**Background**

A firm that leases service robots to hotels needs a hotel delivery robot: a self-driving indoor vehicle that takes goods from the lobby through lifts and corridors to guests' doors. Night staff are few, and each trip should serve two guests. The firm will build 3,000 a year.

**Goals**

- Two separately locked compartments, each for a parcel of 250 × 200 × 150 mm lying flat. Payload is 15 kg, all of it in either compartment if need be.
- Each compartment opens by itself within 3 s and needs no free room in the corridor. A closing door may press on a finger with 50 N at most.
- Cruise at 1.2 m/s on the level. Fully loaded, start over a 10 mm sill, cross a 35 mm lift gap, climb a short 10° ramp and stand on it, also without power.
- Run 8 h of mixed duty on a charge.
- See objects on the floor from 0.5 m ahead.
- After a breakdown, staff can take out the goods and push the robot away.

**Constraints**

- Pass through a 550 mm wide passage and turn on the spot there. Height at most 1,100 mm; mass 53 kg empty.
- A push of 150 N straight back on a door, or straight forward on the emergency stop at the rear, must neither tip nor damage it. The stop cuts power to wheels and doors.
- It docks backward on our existing charger: 25.6 V nominal, 5 A. Two sprung contacts on the centre line, 81 mm (negative) and 103 mm (positive) above the floor, press with up to 20 N each on areas of 30 × 12 mm. The infrared beacon is 167 mm up.
- Indoor use on carpet and hard floors. Drinks get spilled inside; guests and children touch everything.
- Parts and assembly should cost under 2,500 US dollars.

The designer's answer:

**A round plan, and cabins one above the other**

The robot has to turn in a 550 mm passage. A square base 490 mm wide is 693 mm across its corners, so it would jam. I make the base round, 245 mm in radius, with the two driven wheels on its diameter. Over the bumper strips it is 492 mm, and the ears sweep about 500 mm.

Side-by-side cabins would be easier to load. Each cabin side takes 33 mm for rails, belt and shell, so even at 550 mm wide they would get (550 − 4 × 33) / 2 = 209 mm each, with nothing left for steering error. Stacked, both are 320 mm wide.

**Doors that stay inside the robot**

A hinged door would swing some 320 mm into the corridor. A lower door sliding straight up would cover the upper one. A shutter of straight slats cannot follow a front that bows from side to side. So each panel tips back and parks under its cabin's roof. Its top runs in side rails, 238 mm below and 204 mm above, while two rollers at its foot climb leaning rails. The price is that the panel sweeps the front of the cabin, so tall goods must stand further back.

Two motors per door would have to be kept in step. Cost decides for one worm gearmotor, a 6 mm cross shaft and two belts. At 150 rpm and 40 mm a turn the door moves at 100 mm/s. The lower door weighs about 0.5 kg and needs roughly 10 N near the open end. I allow 30 N, which is 30 × 6.4 mm = 0.19 N m at the shaft. The worm is also the lock, and a key through the back turns it when power is lost.

For fingers, the motor current limits the pull to 10 N over the last 80 mm of closing, and a soft sensing edge behind each sill reverses the door. Aluminium guards and hoods cover belts, shaft and motor.

**Wheels that keep their grip, casters that keep the laser level**

I plan on 60 kg empty and 75 kg loaded. A 10° ramp then pulls with 75 × 9.81 × sin 10° = 128 N, or 5.3 N m a wheel; with rolling drag it is 6.2 N m. Bought 165 mm hub motors give 5 N m rated and 15 N m peak, so such ramps must be short. Their spring-applied brakes hold 6 N m against the 5.3 N m of standing there.

Six wheels on a rigid plate would leave the drive wheels hanging at a sill. Springing the casters would tilt the scanning plane of the lidar in the base. So the four casters are rigid and each drive wheel trails on a sprung arm. The spring gives 69 N at 130 mm from the pivot, hence 69 × 130 / 90 = 100 N at the tyre; with the wheel's own weight it is about 137 N. The pivot is low, 36 mm up and 90 mm ahead of the axle, so pushing forward adds 0.4 of the push to the tyre's load. At a grip of 0.6 both tyres push with 2 × 0.6 × 137 / (1 − 0.24) = 216 N. The loaded 10 mm sill asks about 190 N, an estimate still to be tested. Backward there are only 133 N, so sills are crossed forward.

The arms are die-cast in A380, which gives ribs, spring seat and bearing hubs in one piece; the bores are reamed.

**A push on the upper door**

In its middle, 795 mm up, 150 N has a longer lever than on the lower door. The centre of mass lies about 5 mm ahead of the axle and the rear casters touch 174 mm behind it: 589 × 179 / 795 = 133 N, too little. The casters cannot go further out. They sweep to 239 mm from the centre, and the skirt's inside is at 242 mm.

Two small rollers therefore hang at the rear edge, 236 mm back and 5 mm above the floor. About them the upright robot bears 589 × 241 / 795 = 179 N. It leans before they carry it, and the sprung tyres help it lean until they leave the floor at about 5°, which leaves about 150 N by estimate. A 5 kg cast-iron counterweight at the front belongs to this sum: it moves the centre of mass 5 × 208 / 60 = 17 mm forward.

**Plates below, folded sheet above**

The base is three 4 mm S235 plates on ten hexagon pillars. In aluminium each plate would weigh under 2 kg instead of up to 5.3 kg, but mass down here keeps the robot upright. The cabins hang between two folded side frames of 2 mm DC01, joined by an aluminium floor plate, shelf and roof. At 3,000 a year, laser and press brake avoid a set of stamping dies.

The shelf carries the upper payload over 344 mm. Under a 250 mm wide parcel in the middle, 150 N gives about 41 MPa, where 5052-H32 yields at 160 MPa, and 7 mm of sag. The parked lower door leaves 11 mm for it, but on the way there its top edge, 60 mm from the hinge, passes 677 − (612 + 60) = 5 mm under the shelf.

**Skins and cabin tubs**

Thermoformed shells would need their bosses, ribs and hooks glued on. At this volume ABS injection moulds pay, with 2 to 3.5 mm walls and 4 mm doors. Each cabin has a moulded tub with a raised kerb against spills. The rails are acetal and run dry. One front rail and one roller bracket serve both doors and both sides, which saves tools.

**Power, boards and wires**

A bought 25.6 V, 20 Ah pack holds 512 Wh. Run quite flat, it could no longer open the wheel brakes for pushing. So the base board switches all loads off at 5% charge, and the 1 Ah left holds the brakes open for 1 / 0.55 = 1.8 h. The other 486 Wh give 61 W for 8 h. Computer, screen and sensors take about 40 W of that. The pack lies low and slides out through a rear hatch.

A base board, a door board and a head board share a CAN bus. The stop switch's two contacts each open one relay; wheels and doors lose power and the wheel brakes close. Power and motor wires climb the right rear corner, USB and network the left. All pass through the lidar's blind sector. The motor cables loop under the chassis.

**Building and opening it**

Chassis, counterweight, wheels and casters come first, then the tray with the electronics, the deck and the front skirt. The upper frame is built on its side and bolted on. Guards follow, then the doors from the front, with their pins screwed in from outside the frames. Rear skirt, shells, cap and back panel close it. Once its cable is unplugged and its pivot bolt drawn, a wheel drops out below on its arm, past the fitted skirts.

**Check against the brief**

- Passage and turning: met, about 500 mm swept. Height: met, 1,000 mm of 1,100 mm.
- Mass 53 kg: missed, about 60 kg estimated; the counterweight is 5 kg of it. With the ballast asked for below it passes 64 kg; may it? Lighter plates would let it tip sooner.
- Parcel: met in both cabins, placed toward the back: they are 320 mm wide, and the moving door clears it by over 15 mm. Payload: the shelf is strong enough by calculation, but sags 7 mm into the 5 mm that the moving lower door leaves: missed. It must be 3 mm thick, to sag 7 × (2 / 3)³ = 2 mm; to be tested. The lower floor rests on seven posts and bends less.
- Opening: 2.4 s at full speed; starting and stopping to be tested. No room needed outside: met, the panel stays over the base. Locks: separate, one self-locking worm a door; how hard a pull they stand is to be tested.
- Finger force: 36 N estimated, to be tested.
- Speed: met, 1.5 m/s at 174 rpm, for a cruise of 1.2 m/s.
- Sill: 216 N against 190 N, to be tested. Lift gap: the casters sink 4 mm and the rear rollers may just touch, as on deep carpet; to be tested.
- Ramp: above rated torque, so short, slow, straight and forward. Standing on it facing down asks a grip of 64 / (137 − 0.4 × 64) = 0.57, against the 0.6 assumed. At the ramp's foot the rear rollers touch the floor and lift the rear casters. All to be tested. Grip and brake both need a safe margin: harder springs and stronger brakes, sized for the final mass. Across a slope the uphill casters lift at about 8°, and sooner with harder springs.
- 8 h: to be tested; unbroken driving gives about 6.2 h.
- Floor view: met by geometry, from 0.91 / tan 64° − 0.07 = 0.4 m ahead of the bumper.
- Door push: missed at the upper door's top edge, about 900 mm up, where some 133 N tip the robot. In the door's middle about 150 N against 150 N leaves no margin and holds only straight back, as the rollers span 29 mm. The upper panel flexes some 30 mm, worked as a flat strip. A push at its top edge puts 1.2 N m on the worm. Ribs for the panel and the load that worm and belts can hold are to be worked out; strength and stiffness are to be tested. Against tipping, the front needs at least (150 − 133) × 935 / (9.81 × 360) = 4.5 kg more ballast, with the levers as they are at 5°, plus a margin to be worked out; it must sit over the front casters, as the counterweight leaves too little room ahead of them, and the rear rollers must stand wider apart.
- Stop push: missed if the front casters are blocked. Upright the robot bears 589 × 129 / 396 = 192 N, but the sprung tyres help it lean, and when they leave the floor, at about 7°, only 589 × 90 / 439 = 121 N are left. With free casters it should slide away, as the braked tyres slip at 133 N; that and the bracket's strength are to be tested. Rollers are needed at the front edge too, 12 mm up to clear the sill: at 7° the robot then bears 589 × 191 / 439 = 256 N. Their run onto ramps is to be tested. Cutting power: met by the circuit.
- Breakdown: the key frees the goods, but the lower door takes 238 / 40 × 50, about 300 turns, so staff need a powered driver for it. A release switch opens the brakes, and pushing takes about 2 × 0.8 / 0.0825 = 19 N. The 1 Ah kept back serves for this; once that is used up too, the charger must be plugged in first. With a flat or failed pack this need is missed, and the brakes must get a release by hand. Pushing on a slope: missed, as nothing holds the robot while the switch is on. The release switch, now 327 mm up behind a flap, must move up to where a hand pushes and work only while that hand holds it. A place there that children don't press, and the way for its lead, are to be worked out.
- Dock: met, pads of 30 × 12 mm at 81 and 103 mm, receiver at 167 mm. The contacts' 2 × 20 N stay below the 133 N of backward push.
- Spills: kerb and tub hold small ones, about 0.4 l on the level; on a ramp they run over the 4 mm kerb, and the 2 mm door gaps have no seals. A higher kerb or a drain is to be worked out.
- Cost: not costed; parts and assembly must be priced before release. One motor per door, shared rails and brackets, and laser-cut sheet serve it.

None of these changes is in the model that follows yet. Before it is released, pushes, ramps, the shelf and the brakes' release must be put right, and the buyer must have agreed to the mass.

design.py (build123d, millimetres) builds the pieces and their assembly, and ends with product, the parts list, where each made piece names the folder of its shop programs. Its other words: bodies: what moves as one, the first standing still; joins: how the copies of a body hold; joints: a tree, each at 0 in the pose drawn; stops: copies that meet at the end of a range; loops: pins that close a linkage; couples: gears, screws, belts and cables; rolls: how it runs on the floor; springs: their two ends; order: each copy with the way it comes from, and how far; show: about six seconds of the product at work; along: threaded on before the wire is fixed; carries: the load of its use; yearly: how many are made in a year; spec: the ratings, loads, sizes and flows of such a product; drives: what moves each axis; tools: tool points with their payload; harnesses: wires and cables with their ends, holds and runs, cut to length. Part 1 of 5:

FILE: design.py
"""Hotel delivery robot: a round two-wheel base under two cabins whose doors tip back and park under their roofs."""

import functools
import math

from build123d import *


def sin(angle):
    return math.sin(math.radians(angle))


def cos(angle):
    return math.cos(math.radians(angle))


def tan(angle):
    return math.tan(math.radians(angle))


def both(*spots):
    """Each spot on the robot's left (+x) and again on its right."""
    return [(side * x, *rest) for side in (1, -1) for x, *rest in spots]


def corners(wide, deep, x=0, y=0):
    return [(x + i * wide / 2, y + j * deep / 2) for i in (-1, 1) for j in (-1, 1)]


SIDES = (1, -1)
LEFT, RIGHT, BACK, FRONT, UP, DOWN = (1, 0, 0), (-1, 0, 0), (0, 1, 0), (0, -1, 0), (0, 0, 1), (0, 0, -1)
STANDING, HANGING = (Align.CENTER, Align.CENTER, Align.MIN), (Align.CENTER, Align.CENTER, Align.MAX)
WALL, THIN, SEAM, DOOR_GAP, DRAFT, LEAST_DRAFT = 3, 2.5, 0.6, 2, 1, 0.6
PLATE, SHEET, BEND_R = 4, 2, 2
CLEAR = {3: 3.4, 3.5: 3.9, 4: 4.5, 6: 6.6, 8: 9}
CLINCH = {3: (4.2, 6.3, 1.5), 4: (5.4, 7.9, 2), 6: (8.7, 11, 4)}  # self-clinching nuts: hole, body, height
STUD_HOLE = 3  # self-clinching studs M3
BOSS_D, PILOT_D = 7.5, 2.9  # for 3.5 thread-forming screws
LEAD_HOLE, SPRUE_HOLE = 9, 6  # drilled, which takes the sprue away

# Base skin
BASE_R, SKIRT_Z, CREASE_Z, SEAM_R, SEAM_Z = 245, 44, 252, 238, 362
BUMPER_Z, BUMPER_H, BUMPER_SUNK, BUMPER_LEAD_X = 54, 15, 1, -50
BUMPER_LEAD_Y, BUMPER_LEAD_Z = math.sqrt((BASE_R - BUMPER_SUNK) ** 2 - BUMPER_LEAD_X**2), BUMPER_Z + BUMPER_H / 2
SLOT_LOW, SLOT_HIGH, SLOT_END, SLOT_R, SLOT_LIP = 311, 339, 46, 236, 5
HATCH_W, HATCH_H, HATCH_R, HATCH_Z, MAGNET_X = 290, 184, 16, 208, 70
FLAP_W, FLAP_H, FLAP_Z, FLAP_LAP, NAIL_SLOT = 104, 48, 334, 6, (30, 2.5)
DOCK_WINDOW, DOCK_EYE_Z, SOCKET_Z = (138, 27), 167, 132
PAD_W, PAD_H, PAD_PITCH, PAD_Z = 30, 12, 16, (103, 81)

# Body skin: half width, front, back, fullness in front and behind, bow in front and behind, widening to the rear
WAIST_Z, WAIST = 667, (193, 180, 206, 10, 6, 24, 16, 0.02)
CROWN_Z, CROWN = 979, (204, 178, 219, 14, 5.5, 14, 0, 0.07)
BELT_H, BELT_DEEP, LENS_T, STRIP_H, STRIP_GAP, STRIP_LEAD_X, STRIP_LEAD_Y = 25, 4.5, 2, 12, 8, 140, 143
HALO, LOZENGE, HAND_SENSOR_Y = (52, 21.5), (84, 32), -178
CABIN_X, FRAME_X, STILE_Z, SHELL_WALL, DOOR_WALL = 160, 172, 894, 3.5, 4
SILL_Z, BAR_LOW, BAR_HIGH = 372, 652, 682
BROW_EDGE = [(CABIN_X, STILE_Z), (68, 908), (57, 899)]
POD_X, POD_Y, POD_NOSE, POD_TOP, SLIT = 66, -181, -192, 926, (104, 7)
PANEL_X, PANEL_Z, PANEL_Y, PANEL_LEAN, PANEL_R, PANEL_CREASE_UP, PANEL_FACET = 152, 446, 231, 0.75, 12, 508, 11
BREATHER_D, BREATHER_AT = 3, (209, 466)
FIELD, FIELD_UP, FIELD_DEEP = (264, 480), 262, 3
TUCKS, TUCK_W = (-170, 0, 170), 24
PANEL = Plane((0, PANEL_Y, PANEL_Z), x_dir=RIGHT, z_dir=(0, cos(PANEL_LEAN), sin(PANEL_LEAN)))
PANEL_SPRUE = PANEL.from_local_coords((0, FIELD_UP, -FIELD_DEEP))
PADDLE_X, PADDLE_TOP, PADDLE_Y, STOP_Z, STOP_TRAVEL = (47, 30), 432, 224, 396, 4
FINGER_NOTCH, PADDLE_PIN_X, PADDLE_PIN_Z, PADDLE_PIN, PIN_WAY = (13, 7), 30, 386, (5, 50), 5.4

# Ears: sections as distance from the shell and half width
EAR_X, EAR_ROOT_X, EAR_Z, EAR_KNEE_Z, EAR_GATE_Z = 246, 202, 846, 895, 781.5
EAR_ROWS = [(-7, 70), (1.5, 58), (6, 53.5), (14, 50), (EAR_X - EAR_ROOT_X, 47)]
EAR_FACET = Plane((EAR_X, 0, EAR_KNEE_Z), x_dir=(0, cos(15), sin(15)), z_dir=(tan(50), -tan(15), 1))
EAR_SLOT, EAR_SLOT_TOP, EAR_PAD_X, EAR_PAD_R, EAR_TOWER_X, TOWER_WALL = (222, 239), 860, 195, 48, 232, 2.2
EAR_SCREWS, EAR_LIDAR_Z, EAR_LIDAR_HOLES = [(-36, 870), (36, 870)], 852, 43
LAMP_BOARD, EAR_LAMP_Z, LAMP_HOLES, LAMP_HOLE_D, LAMP_BOSS = (64, 18), 897, [(-17, 0), (17, 0)], 3.7, 8

# Head
RIM_KNEE, RIM_SLOPE, RIM_H = 85, 11, 8
RIDGE_Y, RIDGE_Z, PLATEAU_SLOPE, PLATEAU = 112, 997, 10.5, (120, -94, 180)
SCREEN_TILT, ROOF_Z = 7, 949
ROOF = Plane((0, 0, ROOF_Z), x_dir=LEFT, z_dir=(0, -sin(SCREEN_TILT), cos(SCREEN_TILT)))
SCREEN, SCREEN_V, SCREEN_WINDOW, SCREEN_GAP = (214, 148, 14), -13, (198, 132), 1.3
MIC_Y, MIC_Z, MIC_COVER_D, MIC_CIRCLE = 145, RIDGE_Z - WALL - 2, 58, 44
SPEAKER_AT, SPEAKER_PITCH, GRILLE_PITCH = (148, 122), 50, 8
CAP_PAD, CAP_PAD_AT, CAP_PAD_DEEP = (52, 38), (154, -18), 0.8
CAP_SCREWS, CAP_HOOKS, ROOF_LUG = both((138, 194)), both((140, -118)), (158, 50)
HOOK_COLLAR, HOOK_HEAD, HOOK_SLIDE = (5, SHEET + 0.1), (9, 2), 7  # collar screws in the covers, which hook into keyholes
SCREEN_SCREWS = corners(190, 120, 0, SCREEN_V)

# Chassis
CHASSIS_Z, PILLAR_H, PILLAR_AF, PILLAR_STUD, PILLAR_RELIEF = 100, 119, 17, 16, (6.2, 3)
TRAY_Z = CHASSIS_Z + PLATE + PILLAR_H
DECK_Z = TRAY_Z + PLATE + PILLAR_H
CHASSIS_TOP, TRAY_TOP, DECK_TOP = CHASSIS_Z + PLATE, TRAY_Z + PLATE, DECK_Z + PLATE
CHASSIS_R, TRAY_R, DECK_R, TRAY_BACK = 239, 236, 233, 222
PILLARS, FRONT_PILLARS = both((97, -37), (120, 100)), both((150, -142))
FRONT_FEET, REAR_SKIRT_FEET = both((40, -229), (165, -163)), both((40, 229), (165, 163))
FRONT_TABS, REAR_TABS, SHOULDER_TABS = both((140, -178)), both((182, 130)), both((105, -199), (168, -152))
TAB_W, TAB_HOLE, RIB_T = 20, 5.5, 1.8
WEDGE_Y, WEDGE_SCREWS, WEDGE_CLEAR = -150, both((45, -95), (175, 15)), 4.8  # the holes for M4: ISO 273 coarse
LIDAR_Y, LIDAR_Z, LIDAR_HOLES, LIDAR_FEET = -192, 250, 44, 54
LIDAR_ROOM = 33
POST = (7.1, 20)  # self-clinching standoff M4
BATTERY, BATTERY_Y, STRAP_Y, STRAP_FOOT = (160, 240, 85), 45, 70, 98
BATTERY_Z = CHASSIS_Z + POST[1] + SHEET  # just over the hatch's sill, so that the pack slides out like a drawer
STRAP_H = BATTERY_Z - CHASSIS_TOP + BATTERY[2] + 2
KEEPER_Y, KEEPER_SCREWS = BATTERY_Y + BATTERY[1] / 2 + 0.5, both((92, BATTERY_Z + 13))
DOCK_Y, DOCK_HALF, DOCK_EYE_PITCH, PAD_FEET, BLOCK_PITCH, BLOCK_H, PAD_T = 224.5, 57, 80, both((45, 208)), 44, 38, 5
DOCK_SCREWS, DOCK_PLUG_X, SOCKET_Y = both((32, TRAY_TOP + 15)), -26, 238
FLAP_MAGNET = (0, DECK_R + 3, DECK_Z + 0.5)
SWITCH_X, SWITCH_Y, SWITCH_Z, SWITCH_HALF, STOP_Y, STOP_FOOT, STOP_HUB = 16, 218, 327, 34, PADDLE_Y - STOP_TRAVEL - 0.2, 58, (228, 236)
COMPUTER, COMPUTER_Y, COMPUTER_HOLES = (120, 110, 45), -60, (134, 50)
DRIVER, DRIVER_Y, DRIVER_HOLES = (130, 97, 31), -140, (146, 40)
RESISTOR, RESISTOR_AT, RESISTOR_HOLES = (15, 50, 16), (180, 40), [(-10.7, -19.85), (10.7, 19.85)]
GLOW_R, GLOW_Z, GLOW_H, GLOW_END = BASE_R - WALL - 2, 50, 8, 15
FAN_AT, FAN, FAN_H, FAN_HOLES, FILTER = (0, 31), 60, 10, 50, (80, 3)  # it draws from over the battery, above the chassis and 140 from either tyre
CHASSIS_PORTS, TRAY_PORTS, DECK_PORTS, PORT_D, SIDE_PORT_D = [(-76, 203)], both((108, 35), (105, 170)), both((72, 204)), 24, 10

# Wheels and suspension
WHEEL_D, WHEEL_W, WHEEL_X, AXLE_D, BRAKE_D = 165, 45, 190, 16, 80
AXLE_Z = WHEEL_D / 2
# Each wheel trails on its own arm, whose low pivot presses the tyre down as it pushes and eases it as it brakes.
CARRIER_X, CARRIER_W, PIVOT, SWING = 145, 24, (-90, 36), 10  # the swing lifts the wheel by 15 and drops it by 16
PIVOT_D, PIVOT_L, PIVOT_PLAY, PIVOT_HOLE, HUB_D, EYE_D, SET_SCREW_Z = 12, 32, 0.3, 8.2, 22, 27, AXLE_Z + 17
BUSH_D, BUSH_L, BUSH_FLANGE = 14, 12, (20, 1)  # ISO 3547
HUB_L = PIVOT_L - PIVOT_PLAY - 2 * BUSH_FLANGE[1]
CHEEKS, CHEEK_FOOT, CHEEK_PITCH = (CARRIER_X - PIVOT_L / 2, CARRIER_X + PIVOT_L / 2 + PLATE), 16, 32  # the pivot brackets' outer faces, and their screws
SEAT_Y, SEAT_Z, SEAT_R, SPIGOT_R, SOLE_Z, CARRIER_RIB = 40, 44, 16, 11.5, 24.5, 3.6
SPRING_D, SPRING_WIRE, SPRING_FREE, SPRING_FITTED = 30, 2.4, 86, CHASSIS_Z - SEAT_Z
BUMP, DROOP, DROOP_Y = (20, 20), (15, 10), -124  # rubber buffers: diameter and height
CASTERS, CASTER_D, CASTER_TRAIL, CASTER_HOLES = corners(176, 308), 75, 20, 44  # as far out as they can swivel inside the skirt

TIP_ROLLER_D, TIP_ROLLER_W, TIP_RACE, TIP_GAP = 18, 12, (9, 13), 5  # the race: diameter and length; the gap: over a level floor
TIP_AXLE = (BASE_R - TIP_ROLLER_D / 2, TIP_GAP + TIP_ROLLER_D / 2)
TIP_FOOT, TIP_SCREW_IN, TIP_NOSE_R, TIP_RAMP, TIP_RAKE = (15, 185), 12, 7.5, 17, 50  # the bracket: its foot from and to y, and the angles of its edges
WEIGHT_R, WEIGHT_BACK, WEIGHT_HALF, WEIGHT_H, WEIGHT_CORNER, WEIGHT_DRAFT = CHASSIS_R - 1, -184, 126, 84, 6, 1.5
WEIGHT_NOTCH, WEIGHT_PAD, WEIGHT_PAD_H, WEIGHT_FILLET = (26, -212), (36, 26), 4, 3  # the notch: half width and end
WEIGHT_SCREWS, WEIGHT_THREAD, WEIGHT_DOWELS, DOWEL_WAY = both((76, -202)), 16, both((64, -202)), (5.4, 8)

# Upper frame
FLOOR_Z, SHELF_Z, REAR_Y, BROW_Y = DECK_Z + POST[1], 677, 189, -152
FRAME_FEET, FRAME_DOWELS = both((187, -75), (187, 75)), both((187, -20))
SHELF_SCREW_Y, SHELF_SCREW_UP, FLOOR_POSTS = (-55, 90), 14, [*both((70, -130), (88, 70), (110, 138)), (0, -35)]
SURROUND_SCREWS, INSERT_HOLE = [(-130, 376), (-130, 565), (-130, 780)], 5.6
SHELL_HOOKS = [(-128, 535), (-130, 815), (134, 530), (142, 790)]
SHELL_RIBS, RIB_H = [(405, -28, 30), (405, 50, 74), (470, -30, 33), (600, -30, 33), (740, -30, 36)], 9  # height, and from and to which angle
TENON_Y, TENON_V, TENON_W = 120, 135, 8
BROW_SCREWS, PANEL_SCREWS = both((120, 920)), both((100, 485), (75, 935))
LINER_SCREWS, ROOF_SCREW_V = corners(240, 200), (-90, 12)
ROOF_FRONT_V, ROOF_BACK_V = ((y - BEND_R * sin(SCREEN_TILT)) / cos(SCREEN_TILT) for y in (BROW_Y + SHEET + BEND_R, REAR_Y - SHEET - BEND_R))
REAR_FEET, REAR_SCREWS = both((41, 203)), both((96, 665))
LOWER_BACK, LOWER_CORNER, UPPER_BACK, UPPER_CORNER, LINER_UNDER, KERB_H = 178, 70, 207, 90, 32, 4

# Doors: hinge and roller (y, z), slope of the top rail, lean of the front rail, travel of the hinge, climb of the roller, the plates above
# and below, depth of the sensing edge under the skin, front of the side guards
LOWER = dict(hinge=(-132, 612), roller=(-116, 398), slope=0, lean=6, travel=238, climb=156, ceiling=SHELF_Z, tilt=0, floor=FLOOR_Z, edge=8.5, guard=-155)
UPPER = dict(hinge=(-132, 858), roller=(-92, 708), slope=11, lean=6, travel=204, climb=140, ceiling=ROOF_Z, tilt=SCREEN_TILT, floor=SHELF_Z, edge=12.5, guard=-159)
DOORS = (LOWER, UPPER)
HINGE_REACH, ROLLER_REACH, BRACKET_X, DOOR_BOSS_X, DOOR_BOSS_PITCH = 14, 54, 158, 144, 16
SHAFT_D, ROLLER_D, RAIL_H, RAIL_PLAY, FRONT_RAIL_RUN = 6, 14, 8, 0.4, 158
RAIL_W = ROLLER_D + RAIL_PLAY + 2 * THIN
TOP_RAIL_HOLES, FRONT_RAIL_HOLES, HINGE_WAY, ROLLER_WAY = (-80, 0, 80), (-42, 42), 10, 15
SHOE_FRONT, SHOE_BACK, MAGNET_AT = -7, 25, (18, 40)
PULLEY_TEETH, BELT_PITCH, BELT_W, BELT_X, BELT_UP, BELT_SPAN = 20, 2, 6, 166.7, 16, 283
IDLER_W, IDLER_SLOT = 8.6, (17, 6.2)
PULLEY_R = PULLEY_TEETH * BELT_PITCH / math.tau
SHAFT_UP = BELT_UP + PULLEY_R
PULLEY_SCREW_X, SLEEVE_SCREW_X, GEARBOX_W = 159, -16, 22
GEARBOX_HOLES = corners(33, 18, 7.5)
MOTOR_END, RELEASE_HOLE = (-2, 67, -3), 8
GUARD_T, GUARD_SLOT, SLOT_OVERRUN, HOOD_AHEAD, HOOD_STUD_X, HOOD_STUD_AHEAD, LAMP_WINDOW = 1, 7.5, 18, 11.5, 120, 22, (28, 9)
EDGE_W, EDGE_H, EDGE_HALF, EDGE_SOCKET_X = 6, 13, 152, (-146, 120)

# The soffit parts the upper cabin from the head; it rises as the door's top edge does
SOFFIT_T, SOFFIT_RISE, SOFFIT_WALL_V, SOFFIT_BACK_V, SOFFIT_SCREWS = 2, 18, -132, -104, both((40, -112), (122, -112))

# Cable tie bridges: place in the plate and the cable's angle there
MOTOR_TIE, KEEL_TIES, DRIVER_TIE, BUS_TIE, DECK_TIE = (14, -86), [(-20, 150), (0, -190)], (109, -76), (-80, 54), (88, 140)
PORT_TIE, LIDAR_TIE, SKIRT_TIE, STOP_TIE, BRAKE_TIE = (108, -10), (118, -140), (-68, 196), (40, 444), (156, 100)
RISER_TIES, STRIP_TIE = [(80, 405), (85, 510), (92, 590)], (45, 600)
CHASSIS_TIES = [*both((*MOTOR_TIE, 90)), *((*spot, 90) for spot in KEEL_TIES)]
TRAY_TIES = [*both((*PORT_TIE, 90), (*DRIVER_TIE, 90)), (*BUS_TIE, 0), (*LIDAR_TIE, 90), (*BRAKE_TIE, 90), (*SKIRT_TIE, 0)]
REAR_TIES = [(*STOP_TIE, 0), *both(*((*spot, 90) for spot in (*RISER_TIES, STRIP_TIE)))]

DOCK_EYE, MIC_ARRAY = (100, 18, 9), (56, 5)
ANTENNA, ANTENNAS, ANTENNA_FEED_Z = (20, 70, 1), [(-55, 835), (55, 835), (0, 735)], 785  # upright, with only plastics round them

# The camera lies on a tab of the roof and looks 35 degrees down, 29 to either side: it sees the floor from 0.4 m before the bumper on
CAMERA, CAMERA_DIP, CAMERA_PITCH, CAMERA_OUT, SLIT_OUT = (72, 24, 9), 35, 60, 23.5, 40
CAMERA_SEAT = ROOF.location * Location((0, ROOF_FRONT_V, -BEND_R), (CAMERA_DIP - SCREEN_TILT, 0, 0)) * Location((0, -CAMERA_OUT, BEND_R + SHEET))
POD_FACET = Plane(CAMERA_SEAT * Location((0, CAMERA_OUT - SLIT_OUT, CAMERA[2] / 2), (90, 0, 0)))
SLIT_Z = POD_FACET.origin.Z

# Boards
BOARD_T, STANDOFF_H = 1.6, 6
BASE_BOARD, BASE_BOARD_Y = (170, 110), 122
DOOR_BOARD, DOOR_BOARD_Z = (110, 70), 535
HEAD_BOARD, HEAD_BOARD_V = (150, 66), 149
LIMIT_BOARD, LIMIT_BOARD_AT, LIMIT_HOLES = (274, 14), (147, 40), [(-110, 0), (0, 0), (94, 0)]
CABIN_LAMP_AT = (190, -21)


def board_holes(size):
    return corners(size[0] - 10, size[1] - 10)


BASE_BOARD_HOLES = [*board_holes(BASE_BOARD), (-6, 50), (14, -50)]


# ---------------------------------------------------------------- plain bodies


def block(x0, x1, y0, y1, z0, z1):
    return Solid.make_box(abs(x1 - x0), abs(y1 - y0), abs(z1 - z0), Plane((min(x0, x1), min(y0, y1), min(z0, z1))))


def peg(at, way, d, length, draft=0):
    """A round body of diameter d at its start, which widens along way by the draft."""
    if draft:
        return Solid.make_cone(d / 2, d / 2 + length * tan(draft), length, Plane(at, z_dir=way))
    return Solid.make_cylinder(d / 2, length, Plane(at, z_dir=way))


def pilot(at, way, depth):
    return peg(at, way, PILOT_D, depth, -LEAST_DRAFT)


def tapered(points, radius, y0, y, y1):
    """A rounded outline (x, z) that has its size at y, and narrows from y0 to y1 by the least draft."""
    with BuildPart() as body:
        with BuildSketch(Plane((0, y0, 0), x_dir=LEFT if y1 < y0 else RIGHT, z_dir=(0, y1 - y0, 0))) as outline:
            Polygon(*symmetric(points), align=None)
            fillet(outline.vertices(), radius)
            offset(amount=abs(y - y0) * tan(LEAST_DRAFT))
        extrude(amount=abs(y1 - y0), taper=LEAST_DRAFT)
    return body.part


def prism(plane, points, length, radius=0):
    with BuildPart() as body:
        with BuildSketch(plane) as outline:
            Polygon(*points, align=None)
            if radius:
                fillet(outline.vertices(), radius)
        extrude(amount=length, dir=plane.z_dir)
    return body.part


def rear_opening(wide, high, z, radius, y0=150):
    """A rounded rectangle that runs out through the back."""
    with BuildPart() as body:
        with BuildSketch(Plane.XZ.offset(-y0)):
            with Locations((0, z)):
                RectangleRounded(wide, high, radius)
        extrude(amount=y0 - 300)
    return body.part


def symmetric(points):
    return [*points, *((-u, v) for u, v in reversed(points))]


def root(function, low, high):
    """Where a rising function passes zero."""
    for _ in range(40):
        middle = (low + high) / 2
        low, high = (low, middle) if function(middle) > 0 else (middle, high)
    return low


# ---------------------------------------------------------------- the skin


def base_radius(z):
    return BASE_R - (BASE_R - SEAM_R) * max(z - CREASE_Z, 0) / (SEAM_Z - CREASE_Z)


def turned(points, seam=FRONT):
    """A ring or drum about Z from its section (r, z)."""
    with BuildPart() as body:
        with BuildSketch(Plane((0, 0, 0), x_dir=seam, z_dir=Vector(seam).cross(Vector(UP)))):
            Polygon(*points, align=None)
        revolve(axis=Axis.Z)
    return body.part


def drum(depth, z0=0, z1=420, seam=FRONT):
    """The base's outer body, depth under its surface."""
    return turned([(0, z0), *((base_radius(z) - depth, z) for z in (z0, CREASE_Z, z1)), (0, z1)], seam)


@functools.cache
def plan_radius(plan, angle):
    half, front, back, full_front, full_back, bow_front, bow_back, widening = plan
    deep, full, bow = (front, full_front, bow_front) if sin(angle) < 0 else (back, full_back, bow_back)

    def outside(r):
        across = abs(r * cos(angle)) / (half + widening * r * sin(angle))
        return across**full + abs(r * sin(angle) / (deep - bow * across**2)) ** full - 1

    return root(outside, 100, 320)


def skin_point(angle, z, depth=0):
    """The body flows from the round base into the waist, and widens again to the crown."""

    def surface(a, h):
        far, end = (SEAM_R, SEAM_Z) if h < WAIST_Z else (plan_radius(CROWN, a), CROWN_Z)
        share = (h - WAIST_Z) / (end - WAIST_Z)
        r = plan_radius(WAIST, a) + (far - plan_radius(WAIST, a)) * share**2 * (2 - share)
        return Vector(r * cos(a), r * sin(a), h)

    normal = (surface(angle + 0.1, z) - surface(angle - 0.1, z)).cross(surface(angle, z + 1) - surface(angle, z - 1)).normalized()
    level = Vector(normal.X, normal.Y)
    return surface(angle, z) - level * (depth / level.length**2)


@functools.cache
def skin(depth, quarter):
    """The body's outer solid, depth under its surface, for the "side", "front" or "back"; deeper ones run further round."""
    step, beyond = 3, 3 * math.ceil(depth / 2)
    first, last = {"side": (-57, 96), "front": (-147, -33), "back": (39, 141)}[quarter]
    sections = []
    for z in range(WAIST_Z - 320, WAIST_Z + 321, 80):
        points = [skin_point(angle, z, depth) for angle in range(first - beyond, last + beyond + 1, step)]
        sections.append(Wire([Edge.make_spline(points, parameters=list(range(len(points)))), Edge.make_line(points[-1], points[0])]))
    return Solid.make_loft(sections)


def side_x(y, z, depth=0):
    return skin_point(root(lambda a: skin_point(a, z, depth).Y - y, -60, 60), z, depth).X


def front_y(x, z, depth=0):
    return skin_point(root(lambda a: skin_point(a, z, depth).X - abs(x), -90, -30), z, depth).Y


def rim_z(y):
    return CROWN_Z - max(RIM_KNEE - y, 0) * tan(RIM_SLOPE)


def under_rim():
    """All that lies between the base and the cap."""
    return prism(Plane.YZ.offset(-300), [(-300, SEAM_Z + SEAM), (300, SEAM_Z + SEAM), *((y, rim_z(y) - SEAM / 2) for y in (300, RIM_KNEE, -300))], 600)


def side_band(high):
    """The light belt's height along a side, drafted for a pull along X."""
    return prism(Plane.XZ.offset(-250), [(x, WAIST_Z + s * (high / 2 + (x - FRAME_X) * tan(DRAFT))) for x, s in ((120, -1), (220, -1), (220, 1), (120, 1))], 500)


def front_band(grow, draft=0):
    """The light belt's outline across the front, with the halo round the lozenge; it widens forward by the draft."""
    with BuildPart() as body:
        for halo in (False, True):
            for ahead in (-65, 35):
                more = grow + ahead * tan(draft)
                with BuildSketch(Plane((0, -175 - ahead, WAIST_Z), x_dir=LEFT, z_dir=FRONT)):
                    Ellipse(HALO[0] + more, HALO[1] + more) if halo else Rectangle(400, BELT_H + 2 * more)
            loft(ruled=True)
    return body.part


def between_frames():
    return tapered([(FRAME_X, 300), (FRAME_X, STILE_Z)], 8, -260, -142, -120)


def lozenge_body(grow):
    with BuildPart() as body:
        with BuildSketch(Plane.XZ.offset(150)) as outline:
            with BuildLine():
                for s in SIDES:
                    ThreePointArc((-LOZENGE[0] / 2 - 3, WAIST_Z), (0, WAIST_Z + s * LOZENGE[1] / 2), (LOZENGE[0] / 2 + 3, WAIST_Z))
            make_face()
            fillet(outline.vertices(), 5)
            if grow:
                offset(amount=grow)
        extrude(amount=50, dir=FRONT)
    return body.part


def paddle_body(grow, y0=200, draft=0):
    with BuildPart() as body:
        with BuildSketch(Plane((0, y0, 0), x_dir=RIGHT, z_dir=BACK)) as outline:
            Polygon(*symmetric([(PADDLE_X[0], SEAM_Z + 1), (PADDLE_X[1], PADDLE_TOP)]), align=None)
            fillet(outline.vertices().group_by(Axis.Y)[-1], 15)
            fillet(outline.vertices().group_by(Axis.Y)[0], 4)
            if grow:
                offset(amount=grow)
        extrude(amount=255 - y0, taper=draft)
    return body.part


def ear_outline(half, top=960):
    """A round-bottomed outline about the middle of its arc."""
    high = top - EAR_Z
    points = [(half, 0), (half, high), (-half, high), (-half, 0)]
    return Wire([Edge.make_three_point_arc((-half, 0), (0, -half), (half, 0)), *(Edge.make_line(a, b) for a, b in zip(points, points[1:]))])


def ear_body(depth):
    """The ear flares into the shell, and its top is a facet that falls outward and to the front."""
    sections = [Plane((EAR_ROOT_X + out - 0.6 * depth, 0, EAR_Z), x_dir=(0.05, 1, 0), z_dir=(1, -0.05, -0.05)) * ear_outline(half - depth) for out, half in EAR_ROWS[:-1]]
    sections.append(Plane((EAR_X - depth, 0, EAR_Z), x_dir=BACK, z_dir=LEFT) * ear_outline(EAR_ROWS[-1][1] - depth))
    return Solid.make_loft(sections, ruled=True).split(EAR_FACET.offset(-depth), keep=Keep.BOTTOM)


def ear_window(grow):
    """The corners of the ear's light on the inside of its facet."""
    inside = EAR_FACET.offset(-THIN)
    spots = [(215 - grow, -38 - grow), (232 + grow, -38 - grow), (232 + grow, 38 + grow), (215 - grow, 38 + grow)]
    return [inside.intersect(Axis((x, y, 0), UP)) for x, y in spots]


def ear_slot():
    return prism(Plane.XZ.offset(-80), [(EAR_SLOT[0] - 2, 700), (EAR_SLOT[1] + 2, 700), (EAR_SLOT[1], EAR_SLOT_TOP), (EAR_SLOT[0], EAR_SLOT_TOP)], 160, 5)


def ear_pad(x, half):
    """The flat seat under the ear, from x outward."""
    return Solid.extrude_taper(Plane((x, 0, EAR_Z), x_dir=BACK, z_dir=LEFT) * Face(ear_outline(half, 867 + half)), Vector(25, 0, 0), -2)


def cap_body(depth):
    """Ruled facets between the rim and the plateau; both are level behind and fall to the front."""

    def rim(angle, under, up):
        point = skin_point(angle, rim_z(skin_point(angle, CROWN_Z).Y), under)
        return Vector(point.X, point.Y, rim_z(point.Y) + up)

    def ring(under, up):
        angles = [-39, root(lambda a: rim(a, under, up).Y - RIM_KNEE, 0, 45), 42, 55]
        angles = [*angles, *(180 - a for a in reversed(angles)), angles[0] + 360]
        return [Edge.make_spline([rim(a + (b - a) * (1 - cos(10 * k)) / 2, under, up) for k in range(19)]) for a, b in zip(angles, angles[1:])]

    half, front, back = PLATEAU
    spots = [Vector(x, y, RIDGE_Z - depth - max(RIDGE_Y - y, 0) * tan(PLATEAU_SLOPE)) for x, y in symmetric([(half, front), (half, RIDGE_Y), (half, back - 12), (half - 12, back)])]
    low, high = ring(depth - 1.5, -depth / 3), ring(depth - 0.2, RIM_H - depth)
    top = [Edge.make_line(a, b) for a, b in zip(spots, spots[1:] + spots[:1])]
    faces = [Face.make_surface_from_curves(a, b) for a, b in zip(low + high, high + top)]
    for edges in (low, top):
        knee = Edge.make_line(edges[1] @ 0, edges[5] @ 1)
        faces += [Face(Wire([*edges[1:6], knee])), Face(Wire([*edges[6:], edges[0], knee]))]
    return Solid(Shell(faces)).fix()


def pod_body(depth):
    """A visor, whose underside is square to the camera."""
    with BuildPart() as body:
        with BuildSketch(Plane.XZ.offset(170)) as outline:
            Polygon(*symmetric([(14, 903), (44, 899), (56, 899), (POD_X, 912), (POD_X, POD_TOP)]), align=None)
            fillet(outline.vertices(), 4)
            if depth:
                offset(amount=-depth)
        extrude(amount=-POD_NOSE - 170 - depth, taper=DRAFT)
        add(block(-80, 80, -200, POD_Y + depth, 890, 930).split(POD_FACET.offset(-depth)), mode=Mode.SUBTRACT)
    return body.part


def wedge(inset, z0, z1, draft=0):
    """The blind sector behind the lidar, where the pillars and cables pass."""
    slope = (SLOT_END - WEDGE_Y) / SLOT_R

    def section(z):
        shift = (inset + (z - z0) * tan(draft)) * math.hypot(1, slope)
        return Wire.make_polygon([(x, y + shift, z) for x, y in [(0, WEDGE_Y), *symmetric([(300, WEDGE_Y + 300 * slope), (300, 260)])]])

    return Solid.make_loft([section(z0), section(z1)], ruled=True)


def on_rail(door, along, up=0):
    """(y, z) of a place along the top rail, from the shut door's hinge."""
    (y, z), slope = door["hinge"], door["slope"]
    return y + along * cos(slope) - up * sin(slope), z + along * sin(slope) + up * cos(slope)


def on_front_rail(door, along):
    (y, z), lean = door["roller"], door["lean"]
    return y + along * sin(lean), z + along * cos(lean)


def shaft_of(door):
    return on_rail(door, BELT_SPAN, SHAFT_UP)


def drive_place(door):
    """On a door's shaft, and square to the plate above it."""
    return Location((0, *shaft_of(door)), (door["tilt"], 0, 0))


def on_drive(door, *spot):
    return tuple((drive_place(door) * Location(spot)).position)


def headroom(door):
    """From a door's shaft up to the plate above it."""
    y, z = shaft_of(door)
    return (door["ceiling"] - z) * cos(door["tilt"]) + y * sin(door["tilt"])


def door_bosses(door):
    return both(*((DOOR_BOSS_X, y - reach, z + s * DOOR_BOSS_PITCH / 2) for (y, z), reach in ((door["hinge"], HINGE_REACH), (door["roller"], ROLLER_REACH)) for s in SIDES))


def skirt_tabs(spots, plate_z, plate_r, drilled, ribs=True):
    """Drafted lugs on a skirt's inside, under a plate, with a gusset at each edge. Shoulder screws hold them, and tighten on the steel."""
    z, reach = plate_z - WALL, 46
    with BuildPart() as tabs:
        for x, y in spots:
            way, rim = math.copysign(1, y), math.sqrt(plate_r**2 - (abs(x) - TAB_W / 2) ** 2) - abs(y)
            low, top = z - (reach - 5) * tan(LEAST_DRAFT), plate_z + (reach - rim) * tan(LEAST_DRAFT)
            with BuildSketch(Plane((x, y + way * reach, (low + top) / 2), x_dir=LEFT, z_dir=(0, -way, 0))):
                Rectangle(TAB_W, top - low)
            extrude(amount=reach + 7, taper=LEAST_DRAFT)
            for s in SIDES * ribs:
                sections = [[(x + s * (TAB_W / 2 - 2) + k * half, y + way * out, z + up) for k, up in ((-1, 1), (1, 1), (1, -deep), (-1, -deep))]
                            for out, half, deep in ((-5, RIB_T / 2 - 0.2, 0.5), (reach, RIB_T / 2 + 0.3, 32))]
                add(Solid.make_loft([Wire.make_polygon(section) for section in sections], ruled=True))
            if drilled:
                add(peg((x, y, z - 1), UP, TAB_HOLE, WALL + 2), mode=Mode.SUBTRACT)
        add(peg((0, 0, z - 40), UP, 2 * base_radius(z) - WALL, 50), mode=Mode.INTERSECT)
    return tabs.part


# ---------------------------------------------------------------- base shells


def bumper_groove(seam):
    return turned([(BASE_R - BUMPER_SUNK, BUMPER_Z), (BASE_R + 1, BUMPER_Z - 0.5), (BASE_R + 1, BUMPER_Z + BUMPER_H + 0.5), (BASE_R - BUMPER_SUNK, BUMPER_Z + BUMPER_H)], seam)


def lidar_tongue():
    """Closes the notch in the lidar tray, through which the lidar comes out once the skirt is off"""
    with BuildPart() as tongue:
        with BuildSketch(Plane((0, -SLOT_R - 2, SLOT_LOW - 0.2 - THIN / 2), x_dir=LEFT, z_dir=BACK)):
            Rectangle(2 * (LIDAR_ROOM - SEAM), THIN)
        extrude(amount=30, taper=LEAST_DRAFT)
        add(turned([(0, 300), (SLOT_R + 3, 300), (SLOT_R, SLOT_LOW), (0, SLOT_LOW)], BACK), mode=Mode.INTERSECT)
        add(peg((0, LIDAR_Y, 300), UP, 2 * LIDAR_ROOM, 20), mode=Mode.SUBTRACT)
    return tongue.part


def make_front_skirt(drilled=True):
    lip_z = SLOT_LOW - SLOT_LIP
    outside = [(BASE_R, SKIRT_Z), (BASE_R, CREASE_Z), (base_radius(lip_z), lip_z), (SLOT_R, SLOT_LOW)]
    inside = [(SLOT_R, SLOT_LOW - 4), (base_radius(lip_z) - WALL, lip_z - 1.5), (BASE_R - WALL, CREASE_Z), (BASE_R - WALL, SKIRT_Z)]
    with BuildPart() as skirt:
        add(turned(outside + inside, BACK))
        add(bumper_groove(BACK), mode=Mode.SUBTRACT)
        split(bisect_by=Plane.XZ.offset(SEAM / 2))
        add([skirt_tabs(FRONT_FEET, CHASSIS_Z, CHASSIS_R, drilled), skirt_tabs(FRONT_TABS, TRAY_Z, TRAY_R, drilled)])
        add(lidar_tongue())
        if drilled:
            add(peg((-BUMPER_LEAD_X, -200, BUMPER_LEAD_Z), FRONT, LEAD_HOLE, 60), mode=Mode.SUBTRACT)
    return skirt.part


def make_shoulder(drilled=True):
    lip_z = SLOT_HIGH + 3
    section = [(SLOT_R, SLOT_HIGH), (base_radius(lip_z), lip_z), (SEAM_R, SEAM_Z), (SEAM_R - WALL, SEAM_Z - 0.15), (SLOT_R, lip_z + 4)]
    with BuildPart() as shoulder:
        add(turned(section, BACK))
        split(bisect_by=Plane.XZ.offset(SEAM / 2))
        add(skirt_tabs(SHOULDER_TABS, DECK_Z, DECK_R, drilled, ribs=False))
    return shoulder.part


def slot_end(side):
    """The lidar slot's flared, round end behind the seam."""
    with BuildPart() as cutter:
        with BuildSketch(Plane((side * 228, 0, (SLOT_LOW + SLOT_HIGH) / 2 - 1), x_dir=BACK, z_dir=(side, 0, 0))):
            SlotOverall(2 * SLOT_END - 6, SLOT_HIGH - SLOT_LOW - 6)
        extrude(amount=15, taper=-30)
    return cutter.part


def hatch_outline(grow):
    return rear_opening(HATCH_W + 2 * grow, HATCH_H + 2 * grow, HATCH_Z, HATCH_R + grow)


def flap_opening(grow=0, y0=150):
    return rear_opening(FLAP_W - 2 * (FLAP_LAP - grow), FLAP_H - 2 * (FLAP_LAP - grow), FLAP_Z, 4 + grow, y0)


def make_rear_skirt(drilled=True):
    with BuildPart() as skirt:
        add(drum(0, SKIRT_Z, SEAM_Z))
        add(drum(WALL) - hatch_outline(2), mode=Mode.SUBTRACT)
        add([drum(WALL + 2), hatch_outline(-5)], mode=Mode.SUBTRACT)
        add(hatch_outline(SEAM) - drum(THIN), mode=Mode.SUBTRACT)  # the rebate that the hatch lies in
        add([bumper_groove(FRONT), flap_opening(), *(slot_end(side) for side in SIDES)], mode=Mode.SUBTRACT)
        add([rear_opening(PAD_W + 2, PAD_H + 2, z, 3) for z in PAD_Z], mode=Mode.SUBTRACT)
        split(bisect_by=Plane.XZ.offset(-SEAM / 2), keep=Keep.BOTTOM)
        add([skirt_tabs(REAR_SKIRT_FEET, CHASSIS_Z, CHASSIS_R, drilled), skirt_tabs(REAR_TABS, TRAY_Z, TRAY_R, drilled)])
        if drilled:
            add(peg((BUMPER_LEAD_X, 200, BUMPER_LEAD_Z), BACK, LEAD_HOLE, 60), mode=Mode.SUBTRACT)
    return skirt.part


def make_hatch():
    wide, high = DOCK_WINDOW
    with BuildPart() as hatch:
        add(drum(0) & hatch_outline(0))
        add(drum(THIN), mode=Mode.SUBTRACT)
        for side in SIDES:  # cups for the magnets
            seat = (side * MAGNET_X, TRAY_BACK, TRAY_Z + PLATE / 2)
            add(peg(seat, BACK, 14, 20, DRAFT) & drum(1))
            add([peg(seat, BACK, 10, 3), peg(seat, BACK, 8, 9, -DRAFT)], mode=Mode.SUBTRACT)
        add(rear_opening(wide + 0.4, high + 0.4, DOCK_EYE_Z, 5) - drum(1.2), mode=Mode.SUBTRACT)
        add([rear_opening(wide - 8, high - 8, DOCK_EYE_Z, 2), peg((0, 200, SOCKET_Z), BACK, 21, 60)], mode=Mode.SUBTRACT)
    return hatch.part


def make_dock_window():
    with BuildPart() as window:
        add(drum(-0.3) & rear_opening(*DOCK_WINDOW, DOCK_EYE_Z, 4.8))
        add(drum(1.2), mode=Mode.SUBTRACT)
    return window.part


def make_flap():
    with BuildPart() as flap:
        add(drum(-THIN) & rear_opening(FLAP_W, FLAP_H, FLAP_Z, 6))
        add(drum(-0.15), mode=Mode.SUBTRACT)
        add((flap_opening(-0.3) - flap_opening(-1.8) - drum(WALL)) & drum(-1))  # a rim that finds the skirt's opening
        add(peg(FLAP_MAGNET, BACK, 6, 4, DRAFT) - peg(FLAP_MAGNET, BACK, 3, 7, -DRAFT))
        add(rear_opening(*NAIL_SLOT, FLAP_Z - FLAP_H / 2 + 4, 1) - drum(1.2 - THIN), mode=Mode.SUBTRACT)
    return flap.part


def make_lidar_tray():
    floor_z = SLOT_LOW - THIN
    with BuildPart() as tray:
        with BuildSketch(Plane.XY.offset(floor_z)):
            Circle(SLOT_R - SEAM)
            with Locations((0, LIDAR_Y - 30)):
                SlotCenterToCenter(60, 2 * LIDAR_ROOM, rotation=90, mode=Mode.SUBTRACT)
        extrude(amount=THIN)
        add(wedge(12, 300, 320) - [peg((x, y, 300), UP, 20, 20) for x, y in WEDGE_SCREWS], mode=Mode.SUBTRACT)
        add((wedge(0, SLOT_LOW, DECK_Z - SEAM, DRAFT) - wedge(3.2, SLOT_LOW, DECK_Z, -DRAFT)) & peg((0, 0, SLOT_LOW), UP, 2 * (SLOT_R - 1), 40, -DRAFT))
        for x, y in WEDGE_SCREWS:  # hollow towers
            add(peg((x, y, DECK_Z), DOWN, 13, DECK_Z - SLOT_LOW, DRAFT))
            add([peg((x, y, DECK_Z - THIN), DOWN, 8.5, 40, DRAFT), peg((x, y, DECK_Z), DOWN, WEDGE_CLEAR, THIN)], mode=Mode.SUBTRACT)
    return tray.part


# ---------------------------------------------------------------- body shells


def side_openings():
    """What a side shell leaves free for the surround and brow, the back panel, the stop paddle and the finger that pulls it back."""
    with BuildPart() as front:
        with BuildSketch(Plane.XZ.offset(90)) as outline:
            Polygon((-50, 300), (FRAME_X + SEAM, 300), (FRAME_X + SEAM, STILE_Z + SEAM), (CABIN_X + SEAM, STILE_Z + SEAM), (CABIN_X + SEAM, 1050), (-50, 1050), align=None)
            fillet(outline.vertices().group_by(Axis.X)[-1].sort_by(Axis.Y)[-1], 8 + SEAM)
        extrude(amount=200)
    back = prism(Plane.XZ.offset(-300), [(-50, PANEL_Z - 3), (PANEL_X + SEAM, PANEL_Z - SEAM), (PANEL_X + SEAM, 1050), (-50, 1050)], 180, PANEL_R + SEAM)
    with BuildPart() as finger:
        with BuildSketch(Plane.XZ.offset(-200)):
            with Locations((0, PADDLE_TOP + 1)):
                Ellipse(*FINGER_NOTCH)
        extrude(amount=-55)
    return [front.part, back, paddle_body(1.5), finger.part, block(-50, SEAM / 2, 0, 300, 300, 500)]


def ear_towers(grow):
    """The bores of the hollow towers that carry an ear"""
    return [peg((EAR_TOWER_X - TOWER_WALL + grow, y, z), RIGHT, 7.2 + 2 * grow, 42, LEAST_DRAFT) for y, z in EAR_SCREWS]


def shell_rib(z, first, last):
    """A level rib that follows the inside of a shell"""
    section = [(SHELL_WALL - 1, -1.1), (SHELL_WALL + RIB_H, -0.6), (SHELL_WALL + RIB_H, 0.6), (SHELL_WALL - 1, 1.1)]
    edges = [Edge.make_spline([skin_point(first + lead + (last - first - 2 * lead) * k / 12, z + up, depth) for k in range(13)]) for depth, up in section for lead in [depth / 2]]
    ends = [Face.make_surface_from_curves(Edge.make_line(edges[0] @ k, edges[1] @ k), Edge.make_line(edges[3] @ k, edges[2] @ k)) for k in (0, 1)]
    return Solid(Shell([*(Face.make_surface_from_curves(a, b) for a, b in zip(edges, edges[1:] + edges[:1])), *ends])).fix()


def boss_gusset(x, y, z, wall_x):
    """An upright web through a boss, which widens toward the wall"""
    sections = [Plane((reach, y, z), x_dir=BACK, z_dir=LEFT) * Wire.make_rect(thick, high) for reach, thick, high in ((x + 2, RIB_T - 0.4, BOSS_D + 2), (wall_x + 4, RIB_T + 0.2, 36))]
    return Solid.make_loft(sections, ruled=True) & skin(SHELL_WALL / 2, "side")


def shell_lip():
    """Stands inside the rims of the shoulder and the rear skirt, and keeps the seam flush"""
    inside, foot = SEAM_R - WALL - 0.2, SEAM_Z + SEAM
    with BuildPart() as lip:
        with BuildSketch(Plane((0, 0, 0), x_dir=(cos(-30), sin(-30), 0), z_dir=(sin(-30), -cos(-30), 0))):
            Polygon((inside - 2, foot - 5.8), (inside, foot - 6), (inside, foot + 0.3), (inside + 1.5, foot + 0.3), (inside + 1.5, foot + 4), (inside - 2, foot + 1.5), align=None)
        revolve(axis=Axis.Z, revolution_arc=104)
    return lip.part


def shell_lug(drilled):
    """Lies on the roof; its screw keeps the shell down in the frame's keyholes"""
    x, v = ROOF_LUG
    with BuildPart() as lug:
        with BuildSketch(Plane(ROOF.from_local_coords((x + 50, v, SHEET + WALL / 2)), x_dir=ROOF.y_dir, z_dir=RIGHT)):
            Rectangle(TAB_W, WALL + 2 * (x + 50 - FRAME_X - SHEET) * tan(LEAST_DRAFT))
        extrude(amount=57, taper=LEAST_DRAFT)
        add(skin(SHELL_WALL / 2, "side"), mode=Mode.INTERSECT)
        if drilled:
            add(peg(ROOF.from_local_coords((x, v, 0)), ROOF.z_dir, TAB_HOLE, 10), mode=Mode.SUBTRACT)
    return lug.part

@functools.cache
def make_left_shell(drilled=True):
    with BuildPart() as shell:
        add(skin(0, "side") - (side_band(BELT_H) - skin(BELT_DEEP, "side")))
        room = skin(SHELL_WALL, "side") - (side_band(BELT_H + 2 * THIN) - skin(BELT_DEEP + THIN, "side")) - ear_pad(EAR_PAD_X - WALL, EAR_PAD_R + WALL)
        add([room, ear_pad(EAR_PAD_X, EAR_PAD_R)], mode=Mode.SUBTRACT)
        add(under_rim(), mode=Mode.INTERSECT)
        add(side_openings(), mode=Mode.SUBTRACT)
        seats = [(FRAME_X + SHEET, y, z, side_x(y, z, WALL)) for y, z in SHELL_HOOKS]
        add([shell_lip(), shell_lug(drilled), *(shell_rib(*rib) for rib in SHELL_RIBS), *(boss_gusset(*seat) for seat in seats)])
        seats += [(EAR_PAD_X - WALL - LAMP_BOSS, y, EAR_LAMP_Z, EAR_PAD_X - WALL) for y, _ in LAMP_HOLES]
        add([peg((x, y, z), LEFT, BOSS_D, wall_x - x + 1.7, LEAST_DRAFT) for x, y, z, wall_x in seats])
        add([tower - block(0, EAR_PAD_X - 1, -60, 60, 800, 950) for tower in ear_towers(TOWER_WALL)])
        holes = [pilot((x, y, z), LEFT, wall_x - x + 0.8) for x, y, z, wall_x in seats]
        holes += [*ear_towers(0), *(peg((EAR_TOWER_X, y, z), RIGHT, CLEAR[3.5], 3) for y, z in EAR_SCREWS)]
        holes += [peg((180, y, z), LEFT, CLEAR[3], 20) for y, z in corners(EAR_LIDAR_HOLES, EAR_LIDAR_HOLES, 0, EAR_LIDAR_Z)]
        holes += [peg((180, 0, EAR_LIDAR_Z), LEFT, 14, 20), block(180, 200, -11, 11, EAR_LAMP_Z - 8, EAR_LAMP_Z + 8)]
        holes.append(peg((170, STRIP_LEAD_Y, WAIST_Z), LEFT, LEAD_HOLE, 30))
        if drilled:
            holes.append(peg((170, 0, WAIST_Z), LEFT, SPRUE_HOLE, 30))
        add(holes, mode=Mode.SUBTRACT)
    return shell.part


def mirrored(piece):
    with BuildPart() as other:
        mirror(piece, about=Plane.YZ)
    return other.part


def make_right_shell():
    return mirrored(make_left_shell())


@functools.cache
def make_left_lens():
    with BuildPart() as lens:
        add(skin(0, "side") & side_band(BELT_H - 0.4))
        add(skin(BELT_DEEP - 0.05, "side"), mode=Mode.SUBTRACT)
        add(skin(LENS_T, "side") & block(0, 300, -250, 250, WAIST_Z - 10, WAIST_Z + 10), mode=Mode.SUBTRACT)
        add(side_openings()[:2], mode=Mode.SUBTRACT)
    return lens.part


def make_right_lens():
    return mirrored(make_left_lens())


@functools.cache
def make_left_ear():
    with BuildPart() as ear:
        add(ear_body(0))
        fillet(ear.faces().sort_by(Axis.X)[-1].edges(), 3)
        add(block(FRAME_X, side_x(0, EAR_GATE_Z, -1.4), -3, 3, EAR_GATE_Z, EAR_GATE_Z + 3))  # land for the gate, underneath
        add([ear_body(THIN), ear_slot()], mode=Mode.SUBTRACT)
        add(skin(-0.2, "side"), mode=Mode.SUBTRACT)
        add(Solid.extrude(Face(Wire.make_polygon([p - Vector(1, 0, 0) for p in ear_window(0)])), Vector(8, 0, 0)), mode=Mode.SUBTRACT)
        for y, z in EAR_SCREWS:
            add(peg((EAR_TOWER_X, y, z), LEFT, BOSS_D, EAR_X - EAR_TOWER_X - 1, LEAST_DRAFT))
            add(pilot((EAR_TOWER_X, y, z), LEFT, EAR_X - EAR_TOWER_X - 2), mode=Mode.SUBTRACT)
    return ear.part


def make_right_ear():
    return mirrored(make_left_ear())


def make_ear_lens():
    with BuildPart() as lens:
        with BuildSketch() as outline:
            Polygon(*(tuple(EAR_FACET.to_local_coords(p))[:2] for p in ear_window(2)), align=None)
            fillet(outline.vertices(), 1)
        extrude(amount=LENS_T, dir=UP)
    return lens.part


def make_surround(drilled=True):
    with BuildPart() as surround:
        add(between_frames())
        split(bisect_by=Plane((0, -200, SEAM_Z + SEAM), z_dir=(0, -sin(LEAST_DRAFT), cos(LEAST_DRAFT))))
        for low, high in ((SILL_Z, WAIST_Z), (WAIST_Z, 950)):
            add(tapered([(CABIN_X, low), (CABIN_X, high)], 10, -100, -170, -260) - front_band(THIN, LEAST_DRAFT), mode=Mode.SUBTRACT)
        add(skin(0, "front") - (front_band(0, LEAST_DRAFT) - skin(BELT_DEEP, "front")), mode=Mode.INTERSECT)
        lugs = [spot for y, z in SURROUND_SCREWS for spot in ((-143, z - 9), (y + 7, z - 7), (y + 7, z + 7), (-143, z + 9))]
        returns = prism(Plane.YZ.offset(-200), [(-260, 300), (-143, 300), *lugs, (-143, 860), (-260, 865)], 400)  # with lugs for the frame
        returns -= tapered([(FRAME_X - THIN, 250), (FRAME_X - THIN, 950)], 5, -100, -130, -270)
        bar = front_band(THIN + 0.5, LEAST_DRAFT) - skin(BELT_DEEP + THIN, "front")
        add(skin(WALL, "front") - bar - returns, mode=Mode.SUBTRACT)
        add([peg((x, -100, WAIST_Z), FRONT, 10.1, 100) for x in (-STRIP_LEAD_X, 0, STRIP_LEAD_X)], mode=Mode.SUBTRACT)
        if drilled:
            add([peg((-200, y, z), LEFT, INSERT_HOLE, 400) for y, z in SURROUND_SCREWS], mode=Mode.SUBTRACT)
    return surround.part


def make_front_lens():
    with BuildPart() as lens:
        add(skin(0, "front") & front_band(-0.2, LEAST_DRAFT))
        add(skin(BELT_DEEP - 0.05, "front"), mode=Mode.SUBTRACT)
        add(skin(LENS_T, "front") & front_band(-2.2, -LEAST_DRAFT), mode=Mode.SUBTRACT)
        add(lozenge_body(-3), mode=Mode.SUBTRACT)
        add(between_frames(), mode=Mode.INTERSECT)
    return lens.part


def make_lozenge():
    with BuildPart() as lozenge:
        add(lozenge_body(0) & skin(-LENS_T, "front"))
        add(skin(-0.05, "front"), mode=Mode.SUBTRACT)
    return lozenge.part


def door_panel(door, points, radius):
    with BuildPart() as panel:
        add(prism(Plane.XZ.offset(110), symmetric(points), 150, radius) - front_band(THIN + DOOR_GAP - 0.1))
        add(skin(0, "front"), mode=Mode.INTERSECT)
        bosses = [peg(at, FRONT, BOSS_D, 60, LEAST_DRAFT) for at in door_bosses(door)]
        add(skin(DOOR_WALL, "front") - bosses, mode=Mode.SUBTRACT)
        add([pilot((x, y, z), FRONT, y - front_y(x, z, WALL)) for x, y, z in door_bosses(door)], mode=Mode.SUBTRACT)
    return panel.part


def make_lower_door():
    half = CABIN_X - DOOR_GAP
    return door_panel(LOWER, [(half, SILL_Z + DOOR_GAP), (half, BAR_LOW - DOOR_GAP)], 8)


def make_upper_door():
    half = CABIN_X - DOOR_GAP
    return door_panel(UPPER, [(half, BAR_HIGH + DOOR_GAP), *((min(x + 1, half), z - DOOR_GAP) for x, z in BROW_EDGE)], 3)


def make_brow():
    with BuildPart() as brow:
        add(prism(Plane.XZ.offset(110), symmetric([*reversed(BROW_EDGE), (CABIN_X, 960)]), 150) & under_rim())
        add(skin(0, "front"), mode=Mode.INTERSECT)
        add(skin(WALL, "front") - [peg((x, BROW_Y, z), FRONT, BOSS_D, 40, LEAST_DRAFT) for x, z in BROW_SCREWS], mode=Mode.SUBTRACT)
        add([pilot((x, BROW_Y, z), FRONT, BROW_Y - front_y(x, z, WALL)) for x, z in BROW_SCREWS], mode=Mode.SUBTRACT)
        add(prism(Plane.XZ.offset(160), symmetric([(44, SLIT_Z - 5), (62, SLIT_Z + 4), (62, 940)]), 40), mode=Mode.SUBTRACT)  # for the camera and its plug
    return brow.part


def make_camera_pod():
    with BuildPart() as pod:
        add(pod_body(0) - pod_body(LENS_T))
        add(block(-2, 2, POD_Y + 0.1, POD_Y + 5, POD_TOP - 1, POD_TOP))  # land for the gate, under the cap's rim
        add(skin(-0.05, "front"), mode=Mode.SUBTRACT)
        with BuildSketch(Plane.XZ.offset(178)):
            with Locations((0, SLIT_Z)):
                SlotOverall(*SLIT)
        extrude(amount=15, mode=Mode.SUBTRACT)
    return pod.part


def make_brow_window():
    with BuildPart() as window:
        with BuildSketch():
            RectangleRounded(SLIT[0] + 10, SLIT[1] + 3, 2)
        extrude(amount=LENS_T)
    return window.part


def soffit_body(depth):
    """A trough under the camera, its lead and the brow's screws, and a blister under each hook of the cap; in the roof's frame."""
    half, ahead = CABIN_X - 1 - depth, 60
    section = [(half + 0.8, 950), *((min(x, half), z + THIN + depth) for x, z in BROW_EDGE)]
    start = Plane((0, front_y(0, STILE_Z, WALL) - ahead, -ahead * tan(SOFFIT_RISE)), x_dir=LEFT, z_dir=FRONT)
    with BuildPart() as body:
        with BuildSketch(ROOF.location.inverse() * start.location):
            Polygon(*symmetric(section), align=None)
        extrude(amount=2 * ahead, dir=(0, cos(SOFFIT_RISE - SCREEN_TILT), sin(SOFFIT_RISE - SCREEN_TILT)))
        split(bisect_by=Plane((0, SOFFIT_WALL_V, 0), z_dir=(0, cos(15), -sin(15))).offset(-depth), keep=Keep.BOTTOM)
        with BuildSketch(Plane.XY.offset(depth - SOFFIT_T - HOOK_HEAD[1] - 2)):
            with Locations(*((x, v - HOOK_SLIDE - 3) for x, v in CAP_HOOKS)):
                SlotCenterToCenter(2 * HOOK_SLIDE + 6, HOOK_HEAD[0] + 2 + 2 * (SOFFIT_T - depth), rotation=90)
        extrude(amount=8, taper=-10)
    return body.part


def make_soffit():
    """Screwed under the roof, with its edges bedded in food-safe silicone on brow and guards"""
    with BuildPart() as soffit:
        with BuildSketch():
            Polygon(*symmetric([(CABIN_X - 0.3, SOFFIT_WALL_V - 3), (CABIN_X - 0.3, SOFFIT_BACK_V)]), align=None)
        extrude(amount=SOFFIT_T, dir=DOWN)
        add(soffit_body(0))
        add(soffit_body(SOFFIT_T), mode=Mode.SUBTRACT)
        split(bisect_by=Plane.XY, keep=Keep.BOTTOM)
        add(ROOF.to_local_coords(skin(WALL + 0.2, "front")), mode=Mode.INTERSECT)
        with Locations(*SOFFIT_SCREWS):
            Hole(CLEAR[3] / 2)
    return soffit.part
